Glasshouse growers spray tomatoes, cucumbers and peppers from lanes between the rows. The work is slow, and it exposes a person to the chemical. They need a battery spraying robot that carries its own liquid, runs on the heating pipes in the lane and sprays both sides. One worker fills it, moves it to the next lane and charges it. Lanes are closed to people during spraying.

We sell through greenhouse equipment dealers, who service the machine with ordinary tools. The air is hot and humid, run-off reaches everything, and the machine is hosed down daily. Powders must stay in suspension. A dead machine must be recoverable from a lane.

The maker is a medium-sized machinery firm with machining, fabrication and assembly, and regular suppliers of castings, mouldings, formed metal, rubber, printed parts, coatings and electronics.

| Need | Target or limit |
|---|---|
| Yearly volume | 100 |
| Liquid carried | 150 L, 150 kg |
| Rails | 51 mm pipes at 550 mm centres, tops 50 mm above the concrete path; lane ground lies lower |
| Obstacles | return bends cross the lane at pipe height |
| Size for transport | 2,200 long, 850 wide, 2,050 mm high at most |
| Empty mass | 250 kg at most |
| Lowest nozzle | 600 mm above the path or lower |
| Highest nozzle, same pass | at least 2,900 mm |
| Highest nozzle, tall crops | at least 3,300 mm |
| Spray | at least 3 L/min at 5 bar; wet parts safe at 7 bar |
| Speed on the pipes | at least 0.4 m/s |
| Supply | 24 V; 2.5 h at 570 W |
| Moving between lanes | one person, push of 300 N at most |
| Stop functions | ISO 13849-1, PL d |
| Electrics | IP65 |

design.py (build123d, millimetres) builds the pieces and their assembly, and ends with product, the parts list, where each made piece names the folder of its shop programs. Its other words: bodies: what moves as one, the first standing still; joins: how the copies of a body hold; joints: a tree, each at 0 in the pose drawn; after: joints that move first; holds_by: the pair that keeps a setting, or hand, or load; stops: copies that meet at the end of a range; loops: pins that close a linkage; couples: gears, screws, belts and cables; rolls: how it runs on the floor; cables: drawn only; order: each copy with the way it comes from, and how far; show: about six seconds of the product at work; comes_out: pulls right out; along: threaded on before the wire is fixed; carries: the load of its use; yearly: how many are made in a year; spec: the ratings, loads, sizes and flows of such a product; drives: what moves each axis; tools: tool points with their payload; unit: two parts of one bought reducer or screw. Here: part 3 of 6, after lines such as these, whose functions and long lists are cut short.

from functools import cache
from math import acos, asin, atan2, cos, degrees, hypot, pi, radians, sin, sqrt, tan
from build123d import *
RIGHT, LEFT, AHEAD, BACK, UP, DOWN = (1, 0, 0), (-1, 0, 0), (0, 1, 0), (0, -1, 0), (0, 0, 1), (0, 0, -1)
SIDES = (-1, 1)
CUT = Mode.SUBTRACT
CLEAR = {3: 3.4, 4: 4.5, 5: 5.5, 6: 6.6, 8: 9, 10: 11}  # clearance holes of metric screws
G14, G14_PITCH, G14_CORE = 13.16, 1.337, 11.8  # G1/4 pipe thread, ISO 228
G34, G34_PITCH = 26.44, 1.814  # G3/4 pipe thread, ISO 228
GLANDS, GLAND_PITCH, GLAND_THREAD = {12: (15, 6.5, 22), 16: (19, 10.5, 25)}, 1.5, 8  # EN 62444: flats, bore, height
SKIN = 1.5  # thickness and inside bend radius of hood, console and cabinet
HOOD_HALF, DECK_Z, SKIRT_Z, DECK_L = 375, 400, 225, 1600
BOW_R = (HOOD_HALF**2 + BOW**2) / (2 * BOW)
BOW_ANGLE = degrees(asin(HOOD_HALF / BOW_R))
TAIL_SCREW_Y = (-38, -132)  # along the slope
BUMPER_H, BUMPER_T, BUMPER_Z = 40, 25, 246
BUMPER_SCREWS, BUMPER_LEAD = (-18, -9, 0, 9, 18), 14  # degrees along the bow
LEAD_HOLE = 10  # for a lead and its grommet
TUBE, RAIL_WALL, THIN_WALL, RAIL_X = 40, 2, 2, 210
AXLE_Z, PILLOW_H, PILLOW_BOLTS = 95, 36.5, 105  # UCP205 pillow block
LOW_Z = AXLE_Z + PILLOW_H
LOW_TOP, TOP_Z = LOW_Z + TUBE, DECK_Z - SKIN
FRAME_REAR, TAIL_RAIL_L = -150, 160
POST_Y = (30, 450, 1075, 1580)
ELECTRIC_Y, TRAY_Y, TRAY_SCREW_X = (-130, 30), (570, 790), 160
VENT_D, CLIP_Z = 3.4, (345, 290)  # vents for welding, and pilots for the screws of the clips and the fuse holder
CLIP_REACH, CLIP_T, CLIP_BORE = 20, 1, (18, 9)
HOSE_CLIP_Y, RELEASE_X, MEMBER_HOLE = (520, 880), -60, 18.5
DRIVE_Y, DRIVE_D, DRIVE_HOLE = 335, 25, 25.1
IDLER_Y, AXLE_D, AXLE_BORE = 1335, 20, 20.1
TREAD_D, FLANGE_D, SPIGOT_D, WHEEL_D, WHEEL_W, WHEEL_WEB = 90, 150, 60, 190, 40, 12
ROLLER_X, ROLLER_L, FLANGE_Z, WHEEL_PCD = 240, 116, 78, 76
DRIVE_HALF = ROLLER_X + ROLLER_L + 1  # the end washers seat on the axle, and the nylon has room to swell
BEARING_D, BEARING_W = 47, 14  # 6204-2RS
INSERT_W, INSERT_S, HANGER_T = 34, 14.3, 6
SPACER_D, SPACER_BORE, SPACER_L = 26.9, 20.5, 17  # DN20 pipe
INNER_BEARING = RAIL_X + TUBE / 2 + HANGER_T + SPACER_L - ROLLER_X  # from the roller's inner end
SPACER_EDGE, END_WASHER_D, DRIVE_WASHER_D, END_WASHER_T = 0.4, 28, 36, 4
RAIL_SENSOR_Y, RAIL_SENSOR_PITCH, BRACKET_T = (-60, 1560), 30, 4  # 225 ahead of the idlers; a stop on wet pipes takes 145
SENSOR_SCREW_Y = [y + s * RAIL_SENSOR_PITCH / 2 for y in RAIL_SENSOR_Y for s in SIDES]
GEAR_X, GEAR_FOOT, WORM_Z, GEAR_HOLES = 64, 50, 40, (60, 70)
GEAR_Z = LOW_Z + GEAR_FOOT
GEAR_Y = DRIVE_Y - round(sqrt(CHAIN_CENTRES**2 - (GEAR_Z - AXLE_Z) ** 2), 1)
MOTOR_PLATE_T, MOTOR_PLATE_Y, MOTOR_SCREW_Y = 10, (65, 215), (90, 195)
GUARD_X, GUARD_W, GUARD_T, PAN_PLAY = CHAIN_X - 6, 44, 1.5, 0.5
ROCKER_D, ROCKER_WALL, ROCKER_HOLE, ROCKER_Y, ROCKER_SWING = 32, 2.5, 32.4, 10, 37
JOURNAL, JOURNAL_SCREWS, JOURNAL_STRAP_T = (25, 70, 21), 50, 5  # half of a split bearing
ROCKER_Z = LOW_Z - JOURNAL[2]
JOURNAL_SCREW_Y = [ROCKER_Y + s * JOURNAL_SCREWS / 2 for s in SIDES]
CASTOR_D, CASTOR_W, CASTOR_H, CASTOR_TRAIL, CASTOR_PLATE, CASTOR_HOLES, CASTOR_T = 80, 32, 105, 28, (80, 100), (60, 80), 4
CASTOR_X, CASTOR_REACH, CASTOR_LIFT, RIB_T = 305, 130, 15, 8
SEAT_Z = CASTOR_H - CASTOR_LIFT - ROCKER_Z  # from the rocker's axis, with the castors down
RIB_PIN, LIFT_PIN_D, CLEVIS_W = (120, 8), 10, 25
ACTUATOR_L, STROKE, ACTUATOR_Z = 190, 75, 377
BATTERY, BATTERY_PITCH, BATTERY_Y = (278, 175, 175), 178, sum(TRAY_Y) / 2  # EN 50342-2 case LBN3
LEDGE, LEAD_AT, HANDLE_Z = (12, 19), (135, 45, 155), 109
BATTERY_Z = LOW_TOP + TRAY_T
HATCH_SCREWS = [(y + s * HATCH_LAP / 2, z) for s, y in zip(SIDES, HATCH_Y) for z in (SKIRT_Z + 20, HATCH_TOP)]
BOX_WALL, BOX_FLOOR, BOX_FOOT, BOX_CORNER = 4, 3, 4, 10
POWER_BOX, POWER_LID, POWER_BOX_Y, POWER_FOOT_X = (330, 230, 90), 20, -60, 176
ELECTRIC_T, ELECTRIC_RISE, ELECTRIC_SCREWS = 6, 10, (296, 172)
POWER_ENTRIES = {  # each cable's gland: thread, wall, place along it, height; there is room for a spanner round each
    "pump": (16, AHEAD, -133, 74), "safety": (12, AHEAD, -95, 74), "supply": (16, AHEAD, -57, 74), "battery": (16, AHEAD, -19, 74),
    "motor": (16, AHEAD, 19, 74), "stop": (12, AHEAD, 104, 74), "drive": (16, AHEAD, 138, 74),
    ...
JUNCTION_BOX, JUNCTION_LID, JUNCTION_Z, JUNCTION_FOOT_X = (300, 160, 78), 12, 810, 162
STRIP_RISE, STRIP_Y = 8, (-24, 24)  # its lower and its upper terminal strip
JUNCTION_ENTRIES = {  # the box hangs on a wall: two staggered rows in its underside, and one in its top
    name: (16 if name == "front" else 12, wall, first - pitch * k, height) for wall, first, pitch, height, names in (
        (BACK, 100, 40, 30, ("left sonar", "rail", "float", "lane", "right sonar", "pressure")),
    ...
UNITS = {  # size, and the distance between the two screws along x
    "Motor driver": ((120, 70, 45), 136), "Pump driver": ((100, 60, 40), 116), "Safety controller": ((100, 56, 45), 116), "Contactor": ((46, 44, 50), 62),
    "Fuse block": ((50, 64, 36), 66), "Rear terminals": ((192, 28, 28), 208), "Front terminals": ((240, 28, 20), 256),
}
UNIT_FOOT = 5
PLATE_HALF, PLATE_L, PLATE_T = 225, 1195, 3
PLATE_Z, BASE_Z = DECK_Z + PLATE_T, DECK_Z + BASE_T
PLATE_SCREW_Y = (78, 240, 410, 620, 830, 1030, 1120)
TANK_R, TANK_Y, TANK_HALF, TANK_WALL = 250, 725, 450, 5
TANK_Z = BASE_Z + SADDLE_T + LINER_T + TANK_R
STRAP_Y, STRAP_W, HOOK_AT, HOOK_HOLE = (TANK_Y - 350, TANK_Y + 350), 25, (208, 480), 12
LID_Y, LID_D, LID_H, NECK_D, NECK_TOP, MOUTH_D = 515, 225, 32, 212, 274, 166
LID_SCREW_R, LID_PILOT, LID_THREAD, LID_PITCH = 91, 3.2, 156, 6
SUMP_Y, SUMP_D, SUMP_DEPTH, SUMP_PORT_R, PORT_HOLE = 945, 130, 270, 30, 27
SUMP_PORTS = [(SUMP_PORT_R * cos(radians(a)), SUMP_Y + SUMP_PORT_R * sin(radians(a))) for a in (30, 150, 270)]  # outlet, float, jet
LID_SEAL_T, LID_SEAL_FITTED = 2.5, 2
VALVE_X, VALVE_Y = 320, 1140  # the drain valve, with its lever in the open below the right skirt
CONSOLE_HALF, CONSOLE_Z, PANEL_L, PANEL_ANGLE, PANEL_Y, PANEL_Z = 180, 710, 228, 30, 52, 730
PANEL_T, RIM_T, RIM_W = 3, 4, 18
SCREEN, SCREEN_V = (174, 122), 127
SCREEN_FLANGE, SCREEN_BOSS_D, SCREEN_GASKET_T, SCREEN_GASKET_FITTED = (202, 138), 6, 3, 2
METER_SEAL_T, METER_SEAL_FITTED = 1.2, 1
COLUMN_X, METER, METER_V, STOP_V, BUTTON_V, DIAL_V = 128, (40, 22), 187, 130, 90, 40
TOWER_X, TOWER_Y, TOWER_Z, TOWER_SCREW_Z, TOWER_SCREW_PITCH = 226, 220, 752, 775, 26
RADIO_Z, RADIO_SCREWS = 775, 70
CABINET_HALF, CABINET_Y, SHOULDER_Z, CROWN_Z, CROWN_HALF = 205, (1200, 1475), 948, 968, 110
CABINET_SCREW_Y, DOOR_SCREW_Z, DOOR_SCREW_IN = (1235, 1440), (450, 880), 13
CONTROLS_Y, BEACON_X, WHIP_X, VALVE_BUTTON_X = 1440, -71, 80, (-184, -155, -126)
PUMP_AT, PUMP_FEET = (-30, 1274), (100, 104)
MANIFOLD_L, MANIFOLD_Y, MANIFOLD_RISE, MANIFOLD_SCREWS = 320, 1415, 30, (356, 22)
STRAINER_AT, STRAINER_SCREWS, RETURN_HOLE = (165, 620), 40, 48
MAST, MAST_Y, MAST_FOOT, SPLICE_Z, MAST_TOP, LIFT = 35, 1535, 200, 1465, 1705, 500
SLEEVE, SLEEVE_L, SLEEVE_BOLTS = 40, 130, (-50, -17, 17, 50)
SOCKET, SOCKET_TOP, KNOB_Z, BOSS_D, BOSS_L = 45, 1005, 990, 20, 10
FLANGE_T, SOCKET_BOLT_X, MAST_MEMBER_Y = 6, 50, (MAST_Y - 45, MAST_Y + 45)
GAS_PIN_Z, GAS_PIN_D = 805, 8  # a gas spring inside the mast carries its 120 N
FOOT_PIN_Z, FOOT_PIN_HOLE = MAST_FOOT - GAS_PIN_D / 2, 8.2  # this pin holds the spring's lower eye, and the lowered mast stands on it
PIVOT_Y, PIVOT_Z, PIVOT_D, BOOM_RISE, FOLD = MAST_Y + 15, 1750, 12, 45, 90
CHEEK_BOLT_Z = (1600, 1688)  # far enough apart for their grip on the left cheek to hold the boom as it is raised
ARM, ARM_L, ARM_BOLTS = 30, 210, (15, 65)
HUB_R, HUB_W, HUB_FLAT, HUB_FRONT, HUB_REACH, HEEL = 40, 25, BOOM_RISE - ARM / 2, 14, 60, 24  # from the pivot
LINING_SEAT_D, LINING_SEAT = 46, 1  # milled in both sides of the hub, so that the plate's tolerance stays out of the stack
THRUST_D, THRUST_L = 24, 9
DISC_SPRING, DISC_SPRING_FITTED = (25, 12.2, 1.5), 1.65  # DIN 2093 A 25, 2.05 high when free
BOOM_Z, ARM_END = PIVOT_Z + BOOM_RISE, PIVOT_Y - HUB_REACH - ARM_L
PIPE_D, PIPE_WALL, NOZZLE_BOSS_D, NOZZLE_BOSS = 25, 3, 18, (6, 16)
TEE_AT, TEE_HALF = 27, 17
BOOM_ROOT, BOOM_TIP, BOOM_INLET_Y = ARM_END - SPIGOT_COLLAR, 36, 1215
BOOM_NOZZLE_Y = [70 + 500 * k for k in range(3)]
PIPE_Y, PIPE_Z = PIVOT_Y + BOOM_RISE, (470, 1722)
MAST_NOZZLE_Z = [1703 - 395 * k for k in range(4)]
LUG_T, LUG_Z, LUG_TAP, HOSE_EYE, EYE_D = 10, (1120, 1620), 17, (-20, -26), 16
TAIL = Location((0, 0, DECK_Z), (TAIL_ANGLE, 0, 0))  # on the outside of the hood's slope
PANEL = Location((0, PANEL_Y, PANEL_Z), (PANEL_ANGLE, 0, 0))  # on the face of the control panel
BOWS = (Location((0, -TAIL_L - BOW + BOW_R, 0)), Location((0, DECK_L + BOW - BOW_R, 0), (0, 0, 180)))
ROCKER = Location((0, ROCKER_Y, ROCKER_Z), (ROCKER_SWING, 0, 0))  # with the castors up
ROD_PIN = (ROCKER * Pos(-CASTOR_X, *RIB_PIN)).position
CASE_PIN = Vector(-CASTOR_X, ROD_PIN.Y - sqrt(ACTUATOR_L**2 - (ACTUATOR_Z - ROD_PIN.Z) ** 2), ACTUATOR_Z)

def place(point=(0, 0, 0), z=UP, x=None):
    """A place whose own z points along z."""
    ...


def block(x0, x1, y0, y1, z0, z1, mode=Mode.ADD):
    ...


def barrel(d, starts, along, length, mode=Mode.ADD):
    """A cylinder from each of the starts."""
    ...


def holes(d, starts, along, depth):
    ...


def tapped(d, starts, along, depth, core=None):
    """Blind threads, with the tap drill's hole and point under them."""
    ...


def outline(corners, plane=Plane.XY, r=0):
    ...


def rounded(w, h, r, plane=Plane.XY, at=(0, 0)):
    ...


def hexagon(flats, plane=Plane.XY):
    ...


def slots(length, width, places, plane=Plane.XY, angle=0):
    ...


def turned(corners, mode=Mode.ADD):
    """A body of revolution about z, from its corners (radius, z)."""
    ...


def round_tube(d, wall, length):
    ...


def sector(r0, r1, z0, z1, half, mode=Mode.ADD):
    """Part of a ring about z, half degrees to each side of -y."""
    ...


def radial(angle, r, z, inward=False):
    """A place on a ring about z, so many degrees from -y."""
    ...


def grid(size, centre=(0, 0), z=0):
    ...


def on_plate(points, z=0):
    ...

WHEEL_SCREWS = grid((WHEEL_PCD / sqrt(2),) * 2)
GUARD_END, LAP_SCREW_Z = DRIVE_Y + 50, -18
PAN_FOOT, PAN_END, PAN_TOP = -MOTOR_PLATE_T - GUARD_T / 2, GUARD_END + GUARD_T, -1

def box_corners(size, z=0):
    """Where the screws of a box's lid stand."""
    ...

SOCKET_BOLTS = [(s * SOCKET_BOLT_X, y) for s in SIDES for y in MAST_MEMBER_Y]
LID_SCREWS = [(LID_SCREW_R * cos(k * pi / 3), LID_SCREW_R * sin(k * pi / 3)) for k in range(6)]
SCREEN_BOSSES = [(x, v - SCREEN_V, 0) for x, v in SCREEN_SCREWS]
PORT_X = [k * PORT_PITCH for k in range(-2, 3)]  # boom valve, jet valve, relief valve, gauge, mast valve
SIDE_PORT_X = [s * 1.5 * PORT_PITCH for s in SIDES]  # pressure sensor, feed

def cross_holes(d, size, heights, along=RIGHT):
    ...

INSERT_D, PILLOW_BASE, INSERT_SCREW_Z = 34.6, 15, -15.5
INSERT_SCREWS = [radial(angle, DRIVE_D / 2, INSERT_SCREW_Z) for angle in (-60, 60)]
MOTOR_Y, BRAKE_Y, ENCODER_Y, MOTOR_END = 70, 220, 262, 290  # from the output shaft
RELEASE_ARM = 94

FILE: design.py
def make_motor_rotor():
    with BuildPart() as rotor:
        barrel(20, [(0, -30, WORM_Z)], AHEAD, 60)  # worm
        barrel(12, [(0, 0, WORM_Z)], AHEAD, MOTOR_END - 8)
        barrel(56, [(0, MOTOR_Y + 22, WORM_Z)], AHEAD, 106)
    return rotor.part


def make_motor_brake():
    with BuildPart() as brake:
        barrel(84, [(0, BRAKE_Y, WORM_Z)], AHEAD, ENCODER_Y - BRAKE_Y)
        barrel(8, [(0, ENCODER_Y - 8, WORM_Z)], LEFT, RELEASE_ARM + 6)  # hand release
        block(-RELEASE_ARM - 8, -30, BRAKE_Y + 1, BRAKE_Y + 5, WORM_Z - 8, WORM_Z + 8)  # stop for the sheath of its cable
        barrel(2, [(-RELEASE_ARM, BRAKE_Y + 5, WORM_Z)], AHEAD, ENCODER_Y - BRAKE_Y - 13)
        holes(12.1, [(0, BRAKE_Y, WORM_Z)], AHEAD, ENCODER_Y - BRAKE_Y)
    return brake.part


def make_motor_encoder():
    with BuildPart() as encoder:
        barrel(44, [(0, ENCODER_Y, WORM_Z)], AHEAD, MOTOR_END - ENCODER_Y)
        holes(12.1, [(0, ENCODER_Y, WORM_Z)], AHEAD, MOTOR_END - ENCODER_Y - 5)
    return encoder.part


def make_rocker_plug():
    # its ribs are drawn pressed flat
    r = ROCKER_D / 2 - ROCKER_WALL
    with BuildPart() as plug:
        turned([(0, 0), (r - 2, 0), (r - 2, -14), (r, -14), (r, 0), (ROCKER_D / 2, 0), (ROCKER_D / 2 - 1, 3), (0, 3)])
    return plug.part


# Bought: castors, actuator and gas spring

CASTOR_AXLE, CASTOR_RACE, CASTOR_CROWN = (-CASTOR_TRAIL, CASTOR_D / 2 - CASTOR_H), -10, -18


def make_castor_plate():
    with BuildPart() as plate:
        extrude(rounded(*CASTOR_PLATE, 8), -CASTOR_T)
        turned([(0, 0), (30, 0), (30, CASTOR_RACE), (8, CASTOR_RACE), (8, CASTOR_CROWN - 0.1), (15, CASTOR_CROWN - 0.1), (15, -22), (0, -22)])
        holes(CLEAR[8], grid(CASTOR_HOLES), DOWN, CASTOR_T)
    return plate.part


def make_castor_fork():
    (y, z), inside = CASTOR_AXLE, CASTOR_W / 2 + 2
    leg = [(24, CASTOR_CROWN + 2), (-24, CASTOR_CROWN + 2), (y - 14, z), (y - 8, z - 11), (y + 9, z - 11)]
    with BuildPart() as fork:
        barrel(66, [(0, 0, CASTOR_CROWN)], UP, CASTOR_RACE - CASTOR_CROWN)
        for s in SIDES:
            extrude(outline(leg, Plane.YZ.offset(s * inside)), 3, dir=(s, 0, 0))
        barrel(12, [(-inside - 6, y, z)], RIGHT, 2 * inside + 12)
        holes(16.1, [(0, 0, CASTOR_CROWN)], UP, CASTOR_RACE - CASTOR_CROWN)
    return fork.part


def make_castor_wheel():
    r, w = CASTOR_D / 2, CASTOR_W / 2
    half = [(6.05, w + 1.8), (12, w + 1.8), (14, w - 5), (r - 13, w - 5), (r - 11, w), (r - 3, w), (r, w - 3)]
    with BuildPart() as wheel:
        turned(half + [(u, -v) for u, v in reversed(half)])
    return wheel.part


CLEVIS_L, PISTON_Z, PISTON_L, LIFT_MOTOR_Y = 24, 56, 20, 44  # along the actuator from its upper pin, and across it


def clevis(z, toward):
    """A fork round a pin at z, closed toward the actuator's middle."""
    barrel(24, [(-CLEVIS_W / 2, 0, z)], RIGHT, CLEVIS_W)
    block(-CLEVIS_W / 2, CLEVIS_W / 2, -12, 12, z, z + toward * (CLEVIS_L + 5))
    block(-RIB_T / 2 - 0.3, RIB_T / 2 + 0.3, -13, 13, z - toward * 13, z + toward * CLEVIS_L, CUT)
    holes(LIFT_PIN_D, [(-CLEVIS_W / 2, 0, z)], RIGHT, CLEVIS_W)


def make_actuator_case():
    with BuildPart() as case:
        clevis(0, 1)
        extrude(slots(LIFT_MOTOR_Y + 46, 46, [(0, LIFT_MOTOR_Y / 2)], Plane.XY.offset(CLEVIS_L + 2), 90), 30)
        barrel(34, [(0, 0, CLEVIS_L + 2)], UP, ACTUATOR_L - 2 * CLEVIS_L - 8)
        barrel(42, [(0, LIFT_MOTOR_Y, CLEVIS_L + 2)], UP, 110)
        holes(26, [(0, 0, PISTON_Z)], UP, PISTON_L + STROKE)
        holes(20.1, [(0, 0, PISTON_Z)], UP, ACTUATOR_L)
    return case.part


def make_actuator_rod():
    with BuildPart() as rod:
        barrel(25.9, [(0, 0, PISTON_Z)], UP, PISTON_L)
        barrel(20, [(0, 0, PISTON_Z)], UP, ACTUATOR_L - CLEVIS_L - PISTON_Z)
        clevis(ACTUATOR_L, -1)
    return rod.part


GAS_TUBE_L, GAS_ROD_L, GAS_EYE_D, GAS_EYE_W = GAS_PIN_Z - FOOT_PIN_Z - 25, LIFT + 65, 16, 10


def gas_spring_eye():
    barrel(GAS_EYE_D, [(-GAS_EYE_W / 2, 0, 0)], RIGHT, GAS_EYE_W)
    cross_holes(GAS_PIN_D + 0.1, GAS_EYE_W, [0])


def make_gas_spring_tube():
    """About its eye."""
    with BuildPart() as tube:
        turned([(0, 0), (4, 0), (4, -20), (11, -22), (11, -GAS_TUBE_L), (5.05, -GAS_TUBE_L), (5.05, -40), (0, -40)])
        gas_spring_eye()
    return tube.part


def make_gas_spring_rod():
    """About its eye."""
    with BuildPart() as rod:
        turned([(0, 0), (4, 0), (4, 19), (5, 20), (5, GAS_ROD_L), (0, GAS_ROD_L)])
        gas_spring_eye()
    return rod.part


# Bought: electrics

BATTERY_LEADS = [(LEAD_AT[0], s * LEAD_AT[1], LEAD_AT[2]) for s in SIDES]  # plus, minus


def make_battery():
    length, width, height = BATTERY
    end = length / 2 - LEDGE[0]
    with BuildPart() as battery:
        extrude(rounded(length, width, 6), LEDGE[1])
        chamfer(battery.edges().group_by(Axis.Z)[0], 3)
        extrude(rounded(2 * end, width, 6, Plane.XY.offset(LEDGE[1])), height - LEDGE[1])
        for s in SIDES:  # folding handles
            plane = Plane.YZ.offset(s * end)
            extrude(rounded(120, 56, 14, plane, (0, HANDLE_Z)), s * 9)
            extrude(rounded(100, 36, 6, plane, (0, HANDLE_Z)), s * 9, mode=CUT)
        barrel(9, BATTERY_LEADS, LEFT, LEAD_AT[0] - end + 1)  # where the moulded leads leave
    return battery.part


FUSE, FUSE_PITCH = (70, 44, 26), 20


def make_main_fuse():
    apart = CLIP_Z[0] - CLIP_Z[1]
    with BuildPart() as holder:
        extrude(rounded(20, apart + 14, 6), 2 * CLIP_T)
        extrude(rounded(*FUSE[:2], 6), FUSE[2])
        holes(CLEAR[4], [(0, s * apart / 2, 0) for s in SIDES], UP, 2 * CLIP_T)
    return holder.part


def entry_at(size, entry):
    """A gland's place on the wall of its box."""
    _, wall, along, z = entry
    return place((wall[0] * size[0] / 2, along, z) if wall[0] else (along, wall[1] * size[1] / 2, z), wall)


LID_TAP, LID_CLAMP = 12, 6
POWER_FEET = [(s * POWER_FOOT_X, y - POWER_BOX_Y, 0) for y in ELECTRIC_Y for s in SIDES]
JUNCTION_FEET = [(s * JUNCTION_FOOT_X, 0, 0) for s in SIDES]
POWER_BOSSES = grid(ELECTRIC_SCREWS, z=ELECTRIC_RISE)
JUNCTION_BOSSES = [(s * UNITS["Front terminals"][1] / 2, y, STRIP_RISE) for y in STRIP_Y for s in SIDES]


def sealed_box(size, entries, feet, foot_screw, bosses, boss_screw):
    """Its feet stand outside and its bosses are blind, so that only the glands pierce it."""
    w, l, h = size
    rise = bosses[0][2]
    extrude(rounded(w, l, BOX_CORNER), h)
    for x, y, _ in feet:
        extrude(rounded(abs(x), 24, 5, at=(x / 2 + (9 if x > 0 else -9), y)), BOX_FOOT)
    extrude(rounded(w - 2 * BOX_WALL, l - 2 * BOX_WALL, BOX_CORNER - BOX_WALL, Plane.XY.offset(BOX_FLOOR)), h, mode=CUT)
    barrel(16, box_corners(size), UP, h)
    barrel(12, bosses, DOWN, rise)
    tapped(5, box_corners(size, h), DOWN, LID_TAP)
    holes(boss_screw, bosses, DOWN, rise - 2)
    holes(CLEAR[foot_screw], feet, UP, BOX_FOOT)
    for entry in entries.values():
        with Locations(entry_at(size, entry)):
            Cylinder(entry[0] / 2, 2 * BOX_WALL, mode=CUT)


def make_power_box():
    with BuildPart() as box:
        sealed_box(POWER_BOX, POWER_ENTRIES, POWER_FEET, 6, POWER_BOSSES, 5)
    return box.part


def make_junction_box():
    with BuildPart() as box:
        sealed_box(JUNCTION_BOX, JUNCTION_ENTRIES, JUNCTION_FEET, 4, JUNCTION_BOSSES, 4)
    return box.part


def box_lid(size, height):
    # its gasket lies in a groove of the rim, and is drawn as one with it
    w, l, _ = size
    with BuildPart() as lid:
        extrude(rounded(w, l, BOX_CORNER), height)
        fillet(lid.edges().group_by(Axis.Z)[-1], 2)
        extrude(rounded(w - 2 * BOX_WALL, l - 2 * BOX_WALL, BOX_CORNER - BOX_WALL), height - BOX_FLOOR, mode=CUT)
        barrel(16, box_corners(size), UP, height - 2)
        holes(CLEAR[5], box_corners(size), UP, height)
        holes(10, box_corners(size, LID_CLAMP), UP, height)
    return lid.part


def gland(d):
    # its seal is drawn open
    flats, bore, height = GLANDS[d]
    with BuildPart() as part:
        turned([(0, -GLAND_THREAD), (d / 2, -GLAND_THREAD), (d / 2, 6), (flats / 2 + 1, 6), (flats / 2 + 1, height - 5), (d / 2, height), (0, height)])
        extrude(hexagon(flats), 3.5)
        holes(bore, [(0, 0, -GLAND_THREAD)], UP, height + GLAND_THREAD)
    return part.part


TERMINAL_PITCH = 12


def electrical_unit(name):
    """A case on two feet, with its terminals on top."""
    (w, l, h), apart = UNITS[name]
    with BuildPart() as unit:
        extrude(rounded(apart + 12, min(l, 30), 4), UNIT_FOOT)
        extrude(rounded(w, l, 3), h)
        holes(CLEAR[4], [(s * apart / 2, 0, 0) for s in SIDES], UP, UNIT_FOOT)
        ways = int(w // TERMINAL_PITCH)
        for k in range(ways - 1):  # barriers between the terminals
            x = (k + 1 - ways / 2) * TERMINAL_PITCH
            block(x - 0.75, x + 0.75, 3 - l / 2, l / 2 - 3, h, h + 3)
    return unit.part


RADIO = (90, 50, 18)


def make_radio_module():
    with BuildPart() as radio:
        extrude(rounded(*RADIO[:2], 3), RADIO[2])
        tapped(4, [(s * RADIO_SCREWS / 2, 0, 0) for s in SIDES], UP, 8)
    return radio.part


def make_bumper():
    """A pressure-sensitive edge: hollow rubber on a tapped rail."""
    h = BUMPER_H / 2
    section = Plane.XZ.rotated((0, 0, -90 - BOW_ANGLE + 0.1))
    with BuildPart() as bumper:
        with BuildSketch(section) as rubber:
            with Locations((BOW_R + BUMPER_T / 2, BUMPER_Z)):
                Rectangle(BUMPER_T, 2 * h)
            fillet(rubber.vertices().group_by(Axis.X)[-1], 11)
        revolve(axis=Axis.Z, revolution_arc=2 * BOW_ANGLE - 0.2)
        sector(BOW_R + 11, BOW_R + BUMPER_T - 4, BUMPER_Z - 12, BUMPER_Z + 12, BOW_ANGLE - 0.4, CUT)
        with Locations([radial(a, BOW_R + 5, BUMPER_Z) for a in BUMPER_SCREWS]):
            Cylinder(2.5, 14, mode=CUT)
        with Locations(radial(BUMPER_LEAD, BOW_R, BUMPER_Z)):
            Cylinder(LEAD_HOLE / 2 + 2, 8, mode=CUT)  # where its lead leaves
    return bumper.part


# Panel fittings: thread, and depth behind the face that bears on the panel
STEMS = {
    "Charge socket": (22, 36), "Key switch": (22, 40), "Reset button": (22, 28), "Sonar": (18, 50), "Rail sensor": (18, 22),
    "Stop button": (22, 34), "Panel button": (22, 22), "Dial": (22, 16), "Service socket": (18, 20), "Elbow antenna": (6.35, 10),
    "Straight antenna": (6.35, 10), "Tower base": (18, 12), "Beacon base": (22, 14), "Whip antenna": (22, 14), "Valve button": (18, 28),
    "Release handle": (18, 50),
}
STEM_PITCH = {22: 1, 18: 1, 6.35: 0.706}


def fitting(name, head):
    """The threaded stem behind the panel, and a round head in front of it."""
    d, depth = STEMS[name]
    turned([(0, -depth), (d / 2, -depth), (d / 2, 0), *head, (0, head[-1][1])])


def make_charge_socket():
    with BuildPart() as socket:
        fitting("Charge socket", [(17, 0), (17, 3), (14, 3), (14, 14), (12, 16), (6, 16), (6, 18)])
    return socket.part


def make_key_switch():
    with BuildPart() as switch:
        fitting("Key switch", [(11, 6), (9, 8)])
        extrude(rounded(27, 32, 2), 2)
    return switch.part


def make_switch_key():
    with BuildPart() as key:
        barrel(15, [(0, 0, 8)], UP, 3)
        extrude(rounded(20, 24, 6, Plane.YZ, (0, 22)), 3, both=True)
        holes(5, [(-3, 0, 28)], RIGHT, 6)
    return key.part


def make_reset_button():
    with BuildPart() as button:
        fitting("Reset button", [(13, 0), (13, 6), (10, 7), (10, 11), (8, 12)])
    return button.part


def make_sonar():
    with BuildPart() as sonar:
        fitting("Sonar", [(11, 0), (11, 2), (10, 3.5), (7.5, 3.5), (7.5, 3)])
    return sonar.part


def make_rail_sensor():
    with BuildPart() as sensor:
        fitting("Rail sensor", [(9, LOW_Z - BRACKET_T - AXLE_Z + TREAD_D / 2 - 9)])  # 9 above the pipe
        extrude(hexagon(24), 4)  # the second of the two nuts that set its gap, drawn as one with it
    return sensor.part


def make_stop_button():
    with BuildPart() as button:
        fitting("Stop button", [(14, 0), (14, 7), (9, 8), (9, 15), (17, 15), (17, 22), (14, 26), (7, 28)])
    return button.part


def make_panel_button():
    with BuildPart() as button:
        fitting("Panel button", [(12.5, 0), (12.5, 1), (11, 2.5), (8.5, 2.5), (8.5, 1.5), (8, 1.5), (8, 3)])
    return button.part


def make_dial():
    with BuildPart() as dial:
        fitting("Dial", [(14, 0), (14, 4), (11.5, 5), (10.5, 16), (9.5, 17)])
        with Locations((0, 0, 12)), PolarLocations(11.8, 12):
            Cylinder(1.4, 12, mode=CUT)
    return dial.part


def make_service_socket():
    with BuildPart() as socket:
        fitting("Service socket", [(12, 0), (12, 3), (10.5, 3), (10.5, 13), (9, 14)])
    return socket.part


def make_elbow_antenna():
    with BuildPart() as antenna:
        fitting("Elbow antenna", [(5, 0), (5, 25), (3.5, 27)])
        barrel(8.5, [(0, 0, 21)], AHEAD, 78)
    return antenna.part


def make_straight_antenna():
    with BuildPart() as antenna:
        fitting("Straight antenna", [(5, 0), (5, 28), (4.2, 30), (4.2, 90), (3, 92)])
    return antenna.part


TOWER_D, TOWER_LENS = 48, (108, 201)  # above the bracket


def make_tower_base():
    r = TOWER_D / 2
    with BuildPart() as base:
        fitting("Tower base", [(13, 0), (13, 4), (9, 4), (9, 50), (r, 55), (r, TOWER_LENS[0]), (10, TOWER_LENS[0]), (10, TOWER_LENS[1]),
                               (r, TOWER_LENS[1]), (r, TOWER_LENS[1] + 20), (r - 5, TOWER_LENS[1] + 25)])
    return base.part


def make_beacon_base():
    with BuildPart() as base:
        fitting("Beacon base", [(25, 0), (25, 10), (21, 18)])
    return base.part


def make_beacon_lens():
    with BuildPart() as lens:
        turned([(17, 18), (20, 18), (19, 72), (15, 77), (0, 77), (0, 74), (16, 72)])
    return lens.part


def make_whip_antenna():
    with BuildPart() as antenna:
        fitting("Whip antenna", [(30, 0), (30, 7), (24, 11), (8, 14), (7, 45), (4, 50), (3.5, 146), (2, 148)])
    return antenna.part


def make_valve_button():
    with BuildPart() as button:
        fitting("Valve button", [(12.5, 0), (12.5, 8), (10, 9), (10, 14), (8, 16)])
    return button.part


def make_release_handle():
    """Pulled and twisted, it holds the brake off, so that a dead robot can be pushed."""
    with BuildPart() as handle:
        fitting("Release handle", [(12, 0), (12, 5), (4, 5), (4, 30)])
        barrel(14, [(-30, 0, 30)], RIGHT, 60)
    return handle.part


def make_ring_nut():
    with BuildPart() as part:
        round_tube(28, 3, 5)
        with Locations((0, 0, 4)), PolarLocations(14, 6):
            Box(3, 3, 4, mode=CUT)
    return part.part


SCREEN_GLASS, SCREEN_DEPTH, SCREEN_RISE, SCREEN_TAP = (154, 98), 22, PANEL_T + 3, 6

def make_screen_case():
    """Its flange squeezes the gasket until the four bosses meet the panel."""
    with BuildPart() as case:
        extrude(rounded(*SCREEN, 2, Plane.XY.offset(SCREEN_RISE)), -SCREEN_RISE - SCREEN_TAP)
        extrude(rounded(SCREEN[0] - 6, SCREEN[1] - 6, 2), -SCREEN_DEPTH)
        extrude(rounded(*SCREEN_FLANGE, 4, Plane.XY.offset(-SCREEN_GASKET_FITTED)), -SCREEN_TAP)
        barrel(SCREEN_BOSS_D, SCREEN_BOSSES, DOWN, SCREEN_GASKET_FITTED)
        extrude(rounded(*SCREEN_GLASS, 1, Plane.XY.offset(SCREEN_RISE)), -2, mode=CUT)
        holes(3, SCREEN_BOSSES, DOWN, SCREEN_TAP)
    return case.part


@cache
def pane(w, h, t):
    with BuildPart() as part:
        extrude(rounded(w, h, 1), t)
    return part.part


METER_WINDOW, METER_DEPTH, METER_BODY = (32, 14), 18, (METER[0] - 0.2, METER[1] - 0.2)


def make_meter_seal():
    w, h = METER_BODY
    with BuildPart() as seal:
        extrude(rounded(w + 5, h + 5, 1.5), METER_SEAL_T)
        extrude(rounded(w, h, 0.6), METER_SEAL_T, mode=CUT)
    return seal.part


def make_meter_case():
    (w, h), grip = METER_BODY, PANEL_T + METER_SEAL_FITTED
    with BuildPart() as case:
        extrude(rounded(w + 5, h + 5, 1.5), 3)
        extrude(rounded(w, h, 0.6), -METER_DEPTH)
        for s in SIDES:  # spring catches
            extrude(outline([(s * w / 2, -grip), (s * (w / 2 + 0.6), -grip), (s * w / 2, -grip - 5)], Plane.XZ), 4, both=True)
            block(s * (w / 2 - 2.5), s * (w / 2 - 1), -h / 2, h / 2, -14, -1, CUT)
        extrude(rounded(*METER_WINDOW, 1, Plane.XY.offset(3)), -1, mode=CUT)
    return case.part


# Bought: tank fittings


RING_T, RING_TOP, LID_SPIGOT, BASKET_Z = 3, 7, 12, -10
BASKET_RIM_D = 149  # it passes the crests of the ring's thread


def make_lid_ring():
    r, skirt, collar, thread = LID_D / 2, NECK_D / 2 + 1, MOUTH_D / 2 - 0.5, LID_THREAD / 2
    with BuildPart() as part:
        turned([(skirt, 12 - LID_H), (r, 12 - LID_H), (r, RING_TOP), (r - 3, RING_TOP), (r - 3, RING_T), (collar, RING_T), (collar, RING_TOP), (thread, RING_TOP),
                (thread, BASKET_Z), (thread - 6, BASKET_Z), (thread - 6, BASKET_Z - 2), (collar, BASKET_Z - 2), (collar, 0), (skirt, 0)])
        holes(CLEAR[4], on_plate(LID_SCREWS), UP, RING_T)
    return part.part


def make_tank_lid():
    r, thread, low = LID_D / 2, LID_THREAD / 2, RING_TOP - LID_SPIGOT
    with BuildPart() as lid:
        turned([(0, low), (thread, low), (thread, RING_TOP), (r, RING_TOP), (r, 9), (r - 3, 12), (thread - 2, 12), (thread - 10, low + 3),
                (22, low + 3), (20, 9), (0, 9)])
        with Locations((0, 0, low + 7)), PolarLocations(46, 4, 45):  # finger ribs
            Box(54, 5, 10)
        holes(3, [(0, 0, 9)], DOWN, 9 - low)  # vent
    return lid.part


def make_fill_basket():
    r = LID_THREAD / 2 - 6.3
    with BuildPart() as basket:
        turned([(0, -150), (r - 8, -150), (r, -2), (r, 0), (BASKET_RIM_D / 2, 0), (BASKET_RIM_D / 2, 2), (r - 2, 2), (r - 10, -148), (0, -148)])
        extrude(slots(70, 3, [(0, 9 * k) for k in range(-4, 5)], Plane.XY.offset(-150)), 2, mode=CUT)
    return basket.part


def make_lid_seal():
    with BuildPart() as seal:
        round_tube(NECK_D - 18, (NECK_D - 18 - MOUTH_D) / 2, LID_SEAL_T)
        holes(4, on_plate(LID_SCREWS), UP, LID_SEAL_T)
    return seal.part


TANK_BOSS_H, TANK_BOSS_TAP, G34_STEM, TANK_TAIL_L, FLOAT_LEAD = 18, 14, 12, 33, 14


def make_tank_boss():
    """Spun into its hole from outside until it fuses, with the tank's outer face at z = 0."""
    floor = TANK_BOSS_H - TANK_BOSS_TAP
    with BuildPart() as boss:
        turned([(11, -4), (PORT_HOLE / 2, -4), (PORT_HOLE / 2, 0), (22, 0), (22, 3), (18, 3), (18, TANK_BOSS_H), (G34 / 2, TANK_BOSS_H), (G34 / 2, floor), (11, floor)])
    return boss.part


def g34_stem():
    barrel(G34, [(0, 0, 0)], DOWN, G34_STEM)
    extrude(hexagon(30), 8)


def tank_tail(hose_bore):
    with BuildPart() as tail:
        g34_stem()
        barrel(hose_bore + 1, [(0, 0, 0)], UP, TANK_TAIL_L)
        holes(hose_bore - 2, [(0, 0, -G34_STEM)], UP, G34_STEM + TANK_TAIL_L)
    return tail.part


JET_D, JET_REACH = 2.3, 53


def make_agitator_jet():
    """It stands out of the sump, and sweeps the tank's floor toward the rear."""
    with BuildPart() as jet:
        g34_stem()
        barrel(TAIL_D, [(0, 0, 0)], UP, TANK_TAIL_L)
        barrel(16, [(0, 0, 0)], DOWN, JET_REACH + 7)
        holes(WAY_D, [(0, 0, TANK_TAIL_L)], DOWN, TANK_TAIL_L + JET_REACH + 3)
        holes(JET_D, [(0, 0, -JET_REACH)], BACK, 8)
    return jet.part


def make_float_switch():
    with BuildPart() as switch:
        g34_stem()
        turned([(0, FLOAT_LEAD), (5, FLOAT_LEAD), (5, 0), (4, 0), (4, -40), (9.5, -40), (9.5, -66), (4, -66), (4, -78), (7, -78), (7, -80), (0, -80)])
    return switch.part


PORT_NUT, PORT_TAIL, PORT_SIDE = 8, 48, 30
PORT_OUT = BRACKET_T + PORT_NUT + 2 + G34_STEM


def make_outlet_elbow():
    with BuildPart() as elbow:
        barrel(34, [(0, 0, 0)], UP, PORT_SIDE + 12)
        barrel(13, [(0, 0, PORT_SIDE)], LEFT, PORT_TAIL)
        holes(G34, [(0, 0, 0)], UP, G34_STEM + 1)
        holes(16, [(0, 0, 0)], UP, PORT_SIDE + 7)
        holes(10, [(0, 0, PORT_SIDE)], LEFT, PORT_TAIL)
    return elbow.part


def make_drain_valve():
    """The tank's hose comes from the rear and the suction hose leaves ahead; the drain goes down through the tab."""
    with BuildPart() as valve:
        barrel(38, [(0, 0, 0)], UP, PORT_SIDE + 17)
        barrel(G34, [(0, 0, 0)], DOWN, PORT_OUT)
        barrel(13, [(0, -PORT_TAIL, PORT_SIDE)], AHEAD, 2 * PORT_TAIL)
        barrel(10, [(0, 0, PORT_SIDE)], RIGHT, 36)
        block(32, 38, -52, 8, PORT_SIDE - 7, PORT_SIDE + 7)  # lever
        holes(16, [(0, 0, -PORT_OUT)], UP, PORT_OUT + PORT_SIDE + 8)
        holes(10, [(0, -PORT_TAIL, PORT_SIDE)], AHEAD, 2 * PORT_TAIL)
    return valve.part


STRAP_TAIL = ((10, 10), (24, -12), (20, -29))  # off the tank, degrees above its axis


def make_tank_strap():
    """Webbing over the tank, a hook at each end, and on the left the ratchet, whose loose tail is tied off above the hook."""
    r, eye = TANK_R + 0.75, Vector(HOOK_AT[0], 0, HOOK_AT[1] - TANK_Z)
    a = atan2(eye.Z, eye.X) + acos(r / eye.length)
    leaves = Vector(r * cos(a), 0, r * sin(a))
    pull = (leaves - eye).normalized()
    end = eye + pull * 33
    with BuildPart() as strap:
        with BuildSketch(Plane.XZ):
            with BuildLine():
                Line((end.X, end.Z), (leaves.X, leaves.Z))
                ThreePointArc((leaves.X, leaves.Z), (0, r), (-leaves.X, leaves.Z))
                Line((-leaves.X, leaves.Z), (-end.X, end.Z))
            trace(line_width=1.5)
        extrude(amount=STRAP_W / 2, both=True)
        for s in SIDES:
            hook = Plane((s * eye.X, 0, eye.Z), x_dir=(s * pull.X, 0, pull.Z), z_dir=(s * pull.Z, 0, -pull.X))
            with Locations(hook):
                with Locations((18.85, 0, 0)):
                    Torus(16, 3)
                block(29, 62, -STRAP_W / 2, STRAP_W / 2, -4.5, 4.5)
        revolve(outline([(-r, -STRAP_W / 2), (-r - 14, -STRAP_W / 2), (-r - 14, STRAP_W / 2), (-r, STRAP_W / 2)], Plane.XY.rotated((0, -26, 0))), Axis.Y, 39)
        with Locations(Plane((-r * cos(radians(22)), 0, r * sin(radians(22))), x_dir=AHEAD, z_dir=(-cos(radians(22)), 0, sin(radians(22))))):
            block(-17, 17, -42, 42, 0, 4)
            for s in SIDES:
                block(s * 14, s * 17, -42, 42, 0, 22)
            barrel(26, [(-19, 0, 17)], RIGHT, 38)
            block(-17, 17, -46, -34, 20, 30)
        with BuildSketch(Plane.XZ):
            with BuildLine():
                ThreePointArc(*((-(r + out) * cos(radians(angle)), (r + out) * sin(radians(angle))) for out, angle in STRAP_TAIL))
            trace(line_width=3)
        extrude(amount=STRAP_W / 2 - 1, both=True)
        with Locations(Plane((-end.X, 0, end.Z), x_dir=(-pull.X, 0, pull.Z), z_dir=(-pull.Z, 0, -pull.X))):
            block(12, 42, -STRAP_W / 2 - 3, STRAP_W / 2 + 3, 0, 20)
    return strap.part


# Bought: liquid system

G14_STEM, TAIL_D, WAY_D = 8, 9, 6


def g14_stem(flats=17, height=5):
    barrel(G14, [(0, 0, 0)], DOWN, G14_STEM)
    extrude(hexagon(flats), height)


PUMP_PORTS, PUMP_AXIS, PUMP_H, PUMP_LEAD = [(-90, s * 22) for s in SIDES], 58, 135, (90, 0, 108)


def make_pump():
    with BuildPart() as pump:
        extrude(rounded(PUMP_FEET[0] + 20, PUMP_FEET[1] + 16, 6), UNIT_FOOT)
        block(-40, 40, -25, 25, 0, 25)
        barrel(90, [(-60, 0, PUMP_AXIS)], RIGHT, 170)
        barrel(14, [PUMP_LEAD], DOWN, 10)
        extrude(rounded(100, 100, 16, Plane.YZ.offset(-120), (0, PUMP_AXIS)), 60)
        barrel(13, on_plate(PUMP_PORTS, PUMP_AXIS), UP, PUMP_H - PUMP_AXIS)
        holes(10, on_plate(PUMP_PORTS, PUMP_AXIS), UP, PUMP_H)
        holes(8, [(*PUMP_PORTS[0], PUMP_AXIS + 5)], AHEAD, 44)
        holes(CLEAR[5], grid(PUMP_FEET), UP, UNIT_FOOT)
    return pump.part


STRAINER_OUT, STRAINER_TAIL = 50.5, 52


def make_strainer():
    with BuildPart() as strainer:
        block(-28, 28, 0, 30, -12, 12)
        barrel(54, [(0, STRAINER_OUT, 16)], DOWN, 42)
        barrel(48, [(0, STRAINER_OUT, 0)], DOWN, 115)
        for way in (AHEAD, LEFT):
            barrel(13, [(0, STRAINER_OUT, 0)], way, STRAINER_TAIL)
            holes(10, [(0, STRAINER_OUT, 0)], way, STRAINER_TAIL)
        holes(40, [(0, STRAINER_OUT, 8)], DOWN, 118)
        tapped(5, [(s * STRAINER_SCREWS / 2, 0, 0) for s in SIDES], AHEAD, 12)
    return strainer.part


VALVE_H, COIL_AT = 52, (0, -32, 34)


def make_solenoid_valve():
    with BuildPart() as valve:
        g14_stem()
        block(-13, 13, -13, 13, 5, 31)
        extrude(rounded(28, 32, 4, Plane.XY.offset(7), COIL_AT[:2]), COIL_AT[2] - 7)
        barrel(14, [(0, 0, 18)], BACK, 52)
        barrel(TAIL_D, [(0, 0, 31)], UP, VALVE_H - 31)
        holes(WAY_D, [(0, 0, -G14_STEM)], UP, VALVE_H + G14_STEM)
    return valve.part


def make_relief_valve():
    with BuildPart() as valve:
        g14_stem()
        barrel(24, [(0, 0, 5)], UP, 26)
        barrel(16, [(0, 0, 19)], AHEAD, 32)
        barrel(24, [(0, 32, 19)], AHEAD, 14)
        barrel(TAIL_D, [(0, 0, 31)], UP, VALVE_H - 31)
        holes(WAY_D, [(0, 0, -G14_STEM)], UP, VALVE_H + G14_STEM)
    return valve.part


def make_pressure_gauge():
    with BuildPart() as gauge:
        g14_stem()
        barrel(11, [(0, 0, 5)], UP, 60)
        barrel(50, [(-12, 0, 84)], RIGHT, 24)
        holes(44, [(12, 0, 84)], LEFT, 1.5)
    return gauge.part


PRESSURE_SENSOR_L = 50


def make_pressure_sensor():
    with BuildPart() as sensor:
        g14_stem(19, 7)
        barrel(19, [(0, 0, 7)], UP, PRESSURE_SENSOR_L - 7)
    return sensor.part


FEED_TAIL_L = 30


def make_feed_tail():
    with BuildPart() as tail:
        g14_stem()
        barrel(13, [(0, 0, 0)], UP, FEED_TAIL_L)
        holes(9, [(0, 0, -G14_STEM)], UP, G14_STEM + FEED_TAIL_L)
    return tail.part


ELBOW_Z, ELBOW_L = 12, 32


def make_hose_elbow():
    with BuildPart() as elbow:
        g14_stem()
        barrel(14, [(0, 0, 5)], UP, ELBOW_Z + 2)
        barrel(TAIL_D, [(0, 0, ELBOW_Z)], RIGHT, ELBOW_L)
        holes(WAY_D + 1, [(0, 0, -G14_STEM)], UP, G14_STEM + ELBOW_Z + 4)
        holes(WAY_D, [(0, 0, ELBOW_Z)], RIGHT, ELBOW_L)
    return elbow.part


def grommet(hole, bore, wall=SKIN):
    r = hole / 2
    with BuildPart() as part:
        turned([(bore / 2, -wall - 3), (r - 1, -wall - 3), (r + 1, -wall), (r, -wall), (r, 0), (r + 4, 0), (r + 3, 3), (bore / 2, 3)])
    return part.part


TEE_RISE = TEE_AT - NOZZLE_BOSS[1]


def make_nozzle_tee():
    with BuildPart() as tee:
        barrel(G14, [(0, 0, 0)], DOWN, G14_STEM)
        barrel(16, [(0, 0, 0)], UP, TEE_RISE)
        barrel(18, [(-TEE_HALF, 0, TEE_RISE)], RIGHT, 2 * TEE_HALF)
        holes(WAY_D + 2, [(-TEE_HALF, 0, TEE_RISE)], RIGHT, 2 * TEE_HALF)
        holes(WAY_D + 1, [(0, 0, TEE_RISE)], DOWN, TEE_RISE + G14_STEM)
        for s in SIDES:
            holes(G14, [(s * TEE_HALF, 0, TEE_RISE)], (-s, 0, 0), G14_STEM + 1)
    return tee.part


NOZZLE_L, NOZZLE_TIP = 36, 61


def bayonet_lugs(mode=Mode.ADD):
    block(-2, 2, -9.5, 9.5, NOZZLE_L + 4, NOZZLE_L + 8, mode)


def make_nozzle_body():
    """With the round cap of its anti-drip diaphragm toward +x."""
    with BuildPart() as body:
        g14_stem()
        barrel(17, [(0, 0, 5)], UP, NOZZLE_L - 5)
        barrel(14, [(0, 0, NOZZLE_L)], UP, 12)
        bayonet_lugs()
        barrel(21, [(-11, 0, 20)], RIGHT, 25)
        barrel(27, [(12, 0, 20)], RIGHT, 16)
        with Locations(place((21, 0, 20), RIGHT)), PolarLocations(14.3, 10):
            Cylinder(1.6, 14.2, mode=CUT)
        holes(WAY_D, [(0, 0, -G14_STEM)], UP, NOZZLE_TIP)
    return body.part


def make_nozzle_cap():
    z = NOZZLE_L
    with BuildPart() as cap:
        turned([(0, z), (11, z), (11, z + 15), (9, z + 19), (5, z + 19), (4, NOZZLE_TIP), (0, NOZZLE_TIP)])
        extrude(outline([(-19, z + 3), (19, z + 3), (19, z + 14), (9, z + 18), (-9, z + 18), (-19, z + 14)], Plane.YZ, 2), 2.5, both=True)
        holes(14, [(0, 0, z)], UP, 12)
        bayonet_lugs(CUT)
        holes(4, [(0, 0, z)], UP, NOZZLE_TIP - z - 2)
        holes(0.8, [(0, 0, z)], UP, NOZZLE_TIP)
    return cap.part


def make_flush_plug():
    with BuildPart() as plug:
        turned([(0, -G14_STEM), (G14 / 2, -G14_STEM), (G14 / 2, 0), (13, 0), (13, 11), (11, 13), (0, 13)])
        with Locations((0, 0, 8)), PolarLocations(13.6, 12):
            Cylinder(1.4, 12, mode=CUT)
    return plug.part


# Where every copy sits


def on_axle(y, x, z=0):
    """Left and right on an axle, so far from the middle, facing outward, with the keyway up."""
    return [place((s * x, y, AXLE_Z), (s, 0, 0), UP) * Pos(0, 0, z) for s in SIDES]


def facing(way, points):
    return [place(point, way) for point in points]


def behind(places, depth):
    """On the far side of a wall, facing away from it."""
    return [p * Location((0, 0, -depth), (180, 0, 0)) for p in places]


def on_panel(points, z=0):
    return [PANEL * Pos(x, v, z) for x, v in points]


def on_bows(angles, z, r=BOW_R, inward=False):
    return [bow * radial(a, r, z, inward) for bow in BOWS for a in angles]


def in_mast(points, depth):
    """Heads on the right of the mast, for bolts that go across it."""
    return facing(RIGHT, [(depth / 2, y, z) for y, z in points])


RAILS = [s * RAIL_X for s in SIDES]
ROLLERS = on_axle(DRIVE_Y, ROLLER_X) + on_axle(IDLER_Y, ROLLER_X)
AXLE_ENDS = on_axle(DRIVE_Y, DRIVE_HALF) + on_axle(IDLER_Y, ROLLER_X + ROLLER_L)
PILLOWS = [place((s * RAIL_X, DRIVE_Y, AXLE_Z), (s, 0, 0), (0, s, 0)) for s in SIDES]
PILLOW_HOLES = grid((2 * RAIL_X, PILLOW_BOLTS), (0, DRIVE_Y))
IDLER_BEARINGS = [p * Pos(0, 0, z) for z in (INNER_BEARING, ROLLER_L - BEARING_W) for p in ROLLERS[2:]]
GEAR = Pos(GEAR_X, GEAR_Y, GEAR_Z)
MOTOR_PLATE_Z = LOW_Z - MOTOR_PLATE_T
MOTOR_PLATE_HOLES = [(x, y) for x in RAILS for y in MOTOR_SCREW_Y]
JOURNAL_HOLES = [(x, y) for x in RAILS for y in JOURNAL_SCREW_Y]
JOURNAL_FOOT = ROCKER_Z - JOURNAL[2] - JOURNAL_STRAP_T
CASTORS = [ROCKER * Pos(s * CASTOR_X, CASTOR_REACH, SEAT_Z) for s in SIDES]
ACTUATOR = place(CASE_PIN, ROD_PIN - CASE_PIN, LEFT)
LIFT_PINS = facing(LEFT, [pin + Vector(LEFT) * CLEVIS_W / 2 for pin in (CASE_PIN, ROD_PIN)])
BATTERIES = [Pos(0, BATTERY_Y + s * BATTERY_PITCH / 2, BATTERY_Z) for s in SIDES]
MAIN_FUSE = place((RAIL_X + TUBE / 2, POST_Y[1], sum(CLIP_Z) / 2), RIGHT)
HATCH_SCREW_AT = facing(RIGHT, [(HOOD_HALF + SKIN, y, z) for y, z in HATCH_SCREWS])
POWER, JUNCTION = Pos(0, POWER_BOX_Y, LOW_TOP), place((0, CABINET_Y[0] + SKIN, JUNCTION_Z), AHEAD)
BOXES = {"power": (POWER, POWER_BOX, POWER_ENTRIES), "junction": (JUNCTION, JUNCTION_BOX, JUNCTION_ENTRIES)}
ENTRIES = {(box, name): (entry[0], spot * entry_at(size, entry)) for box, (spot, size, entries) in BOXES.items() for name, entry in entries.items()}
JUNCTION_SCREW_AT = facing(BACK, [(s * JUNCTION_FOOT_X, CABINET_Y[0], JUNCTION_Z) for s in SIDES])
TAIL_FITTINGS = facing(BACK, [(x, ELECTRIC_Y[0] - TUBE / 2, LOW_Z + TUBE / 2) for x in (0, RELEASE_X)])
TANK, NECK = Pos(0, TANK_Y, TANK_Z), Pos(0, LID_Y, TANK_Z + NECK_TOP + LID_SEAL_FITTED)
DRAIN_VALVE = Pos(VALVE_X, VALVE_Y, LOW_TOP + BRACKET_T)
TANK_BOSSES = facing(DOWN, on_plate(SUMP_PORTS, TANK_Z - SUMP_DEPTH)) + facing(AHEAD, [(0, TANK_Y + TANK_HALF, TANK_Z)])
TANK_PORTS = [p * Pos(0, 0, TANK_BOSS_H) for p in TANK_BOSSES]
TOWER = Pos(TOWER_X, TOWER_Y, TOWER_Z)
TOWER_SCREW_AT = facing(RIGHT, [(CONSOLE_HALF + PLATE_T, TOWER_Y + s * TOWER_SCREW_PITCH / 2, TOWER_SCREW_Z) for s in SIDES])
BEACON = Pos(BEACON_X, CONTROLS_Y, CROWN_Z)
METERS = on_panel([(s * COLUMN_X, METER_V) for s in SIDES], METER_SEAL_FITTED)
DOOR_HOLES = [(s, y, z) for s in SIDES for y in (CABINET_Y[0] + DOOR_SCREW_IN, CABINET_Y[1] - DOOR_SCREW_IN) for z in DOOR_SCREW_Z]
MANIFOLD_Z = PLATE_Z + MANIFOLD_RISE
BRANCHES = facing(UP, [(x, MANIFOLD_Y, MANIFOLD_Z) for x in PORT_X]) + facing(BACK, [(x, MANIFOLD_Y, MANIFOLD_Z) for x in SIDE_PORT_X])
MANIFOLD_PORTS = [p * Pos(0, 0, NOZZLE_BOSS[1]) for p in BRANCHES]
ON_MAST = Pos(0, MAST_Y, 0)
FOOT_PIN_AT = in_mast([(MAST_Y, FOOT_PIN_Z)], SOCKET)
SPLICE_SPACERS = facing(RIGHT, [(THIN_WALL - MAST / 2, MAST_Y, SPLICE_Z + z) for z in SLEEVE_BOLTS])
LUG_SPACERS = facing(BACK, [(0, MAST_Y + MAST / 2 - THIN_WALL, z) for z in LUG_Z])
LOW_SPACER, DOWEL_SPACER = facing(RIGHT, [(THIN_WALL - MAST / 2, MAST_Y, z) for z in CHEEK_BOLT_Z])
HUB_FACES = [place((s * (HUB_W / 2 - LINING_SEAT), PIVOT_Y, PIVOT_Z), (s, 0, 0)) for s in SIDES]
THRUST = place((MAST / 2, PIVOT_Y, PIVOT_Z), RIGHT)
PIVOT_HEAD = THRUST * Pos(0, 0, THRUST_L + 2 * DISC_SPRING_FITTED)
ARM_BOLT_AT = in_mast([(ARM_END + y, BOOM_Z) for y in ARM_BOLTS], ARM)
OUTLETS = [place((0, PIPE_Y, z), AHEAD, RIGHT) for z in MAST_NOZZLE_Z] + [place((0, y, BOOM_Z), UP, RIGHT) for y in BOOM_NOZZLE_Y]
BOOM_INLET = place((0, BOOM_INLET_Y, BOOM_Z), UP, AHEAD)
NOZZLES = [p * place((s * TEE_HALF, 0, TEE_AT), (s, 0, 0), BACK) for p in OUTLETS for s in SIDES]
PIPE_ENDS = [place((0, PIPE_Y, PIPE_Z[0]), DOWN, RIGHT), place((0, BOOM_TIP, BOOM_Z), BACK)]
LAP_SCREW_AT = facing(AHEAD, [(GUARD_X, PAN_END + GUARD_T / 2, LOW_Z + LAP_SCREW_Z)])
CLIPS = [*(place((-RAIL_X - TUBE / 2, y, z), LEFT, DOWN) for z in CLIP_Z for y in POST_Y[1:3]),
         place((0, STRAP_Y[0], TOP_Z - TUBE), DOWN, LEFT), place((RAIL_X + TUBE / 2, POST_Y[0], CLIP_Z[0]), RIGHT, DOWN)]
HOSE_CLIPS = [place((RAIL_X + TUBE / 2, y, LOW_Z + TUBE / 2), RIGHT, DOWN) for y in HOSE_CLIP_Y]
RIVETED = [  # each rivet nut of the frame: the tube that it is set in, and its place
    *((f"Upper rail-{k}", Pos(x, y, TOP_Z)) for k, x in enumerate(RAILS, 1) for y in PLATE_SCREW_Y + CABINET_SCREW_Y),
    *((f"Tail rail-{k}", TAIL * Pos(x, y, -SKIN)) for k, x in enumerate(RAILS, 1) for y in TAIL_SCREW_Y),
    *((f"Box member-{k}", Pos(s * POWER_FOOT_X, y, LOW_TOP)) for k, y in enumerate(ELECTRIC_Y, 1) for s in SIDES),
    *((f"Tray member-{k}", Pos(s * TRAY_SCREW_X, y, LOW_TOP)) for k, y in enumerate(TRAY_Y, 1) for s in SIDES),
    *((f"Lower rail-{k}", place((x, y, LOW_Z), DOWN)) for k, x in enumerate(RAILS, 1) for y in (*MOTOR_SCREW_Y, *JOURNAL_SCREW_Y)),
    *(("Lower rail-1", place((-RAIL_X, y, LOW_Z), DOWN)) for y in SENSOR_SCREW_Y),
]

AT = {
    "Lower rail": [Pos(x, 0, LOW_Z + TUBE / 2) for x in RAILS],
    "Upper rail": [Pos(x, 0, TOP_Z - TUBE / 2) for x in RAILS],
    "Tail rail": [TAIL * Pos(x, 0, -SKIN - TUBE / 2) for x in RAILS],
    "Frame post": [Location((s * RAIL_X, y, LOW_TOP), (0, 0, 90 + 90 * s)) for s in SIDES for y in POST_Y],
    "Cross member": [Pos(0, y, LOW_Z + TUBE / 2) for y in POST_Y[2:]] + [Pos(0, y, TOP_Z - TUBE / 2) for y in (POST_Y[0], *STRAP_Y)],
    "Tray member": [Pos(0, y, LOW_Z + TUBE / 2) for y in TRAY_Y],
    "Box member": [Pos(0, y, LOW_Z + TUBE / 2) for y in ELECTRIC_Y],
    "Member grommet": [place((x, ELECTRIC_Y[1] + s * TUBE / 2, LOW_Z + TUBE / 2), (0, s, 0)) for x in (0, RELEASE_X) for s in SIDES],
    "Mast member": [Pos(0, y, TOP_Z - TUBE / 2) for y in MAST_MEMBER_Y],
    "Crush sleeve": [Pos(x, y, LOW_Z + RAIL_WALL) for x, y, _ in PILLOW_HOLES] + facing(DOWN, on_plate(SOCKET_BOLTS, TOP_Z - RAIL_WALL)),
    "Rail plug": [spot for x in RAILS for spot in (
        place((x, FRAME_REAR, LOW_Z + TUBE / 2), BACK), place((x, DECK_L, LOW_Z + TUBE / 2), AHEAD), place((x, DECK_L, TOP_Z - TUBE / 2), AHEAD),
        TAIL * place((x, -TAIL_RAIL_L, -SKIN - TUBE / 2), BACK))],
    "Axle hanger": facing(RIGHT, [(s * (RAIL_X + TUBE / 2 + HANGER_T / 2) - HANGER_T / 2, IDLER_Y, AXLE_Z) for s in SIDES]),
    "Drip channel": [Pos(0, 0, TOP_Z)],
    "Valve tab": [Pos(0, VALVE_Y, LOW_TOP)],
    "Rivet nut": [spot for _, spot in RIVETED],
    "Cable clip": CLIPS,
    "Hose clip": HOSE_CLIPS,
    "Clip screw": [p * Pos(0, 0, 2 * CLIP_T) for p in CLIPS + HOSE_CLIPS + facing(RIGHT, [(RAIL_X + TUBE / 2, POST_Y[1], z) for z in CLIP_Z])],
    "Drive axle": [Pos(0, DRIVE_Y, AXLE_Z)],
    "Idler axle": [Pos(0, IDLER_Y, AXLE_Z)],
    "Drive roller": ROLLERS[:2],
    "Idler roller": ROLLERS[2:],
    "Idler hub": ROLLERS[2:],
    "Wheel centre": [p * Pos(0, 0, FLANGE_Z) for p in ROLLERS],
    "Wheel tyre": [p * Pos(0, 0, FLANGE_Z) for p in ROLLERS],
    "Wheel screw": [p * Pos(x, y, FLANGE_Z + WHEEL_WEB) for p in ROLLERS for x, y, _ in WHEEL_SCREWS],
    "Drive spacer": on_axle(DRIVE_Y, RAIL_X, INSERT_S),
    "Axle spacer": on_axle(IDLER_Y, ROLLER_X, INNER_BEARING - SPACER_L),
    "Bearing spacer": on_axle(IDLER_Y, ROLLER_X, INNER_BEARING + BEARING_W),
    "Bearing inner ring": IDLER_BEARINGS,
    "Bearing outer ring": IDLER_BEARINGS,
    "Drive washer": AXLE_ENDS[:2],
    "End washer": AXLE_ENDS[2:],
    "Axle screw": [p * Pos(0, 0, END_WASHER_T) for p in AXLE_ENDS],
    "Pillow block": PILLOWS,
    "Pillow insert": PILLOWS,
    "Insert screw": [p * seat * Pos(0, 0, 5) for p in PILLOWS for seat in INSERT_SCREWS],
    "Pillow bolt": facing(DOWN, on_plate([p[:2] for p in PILLOW_HOLES], LOW_Z - PILLOW_BASE - 2)),
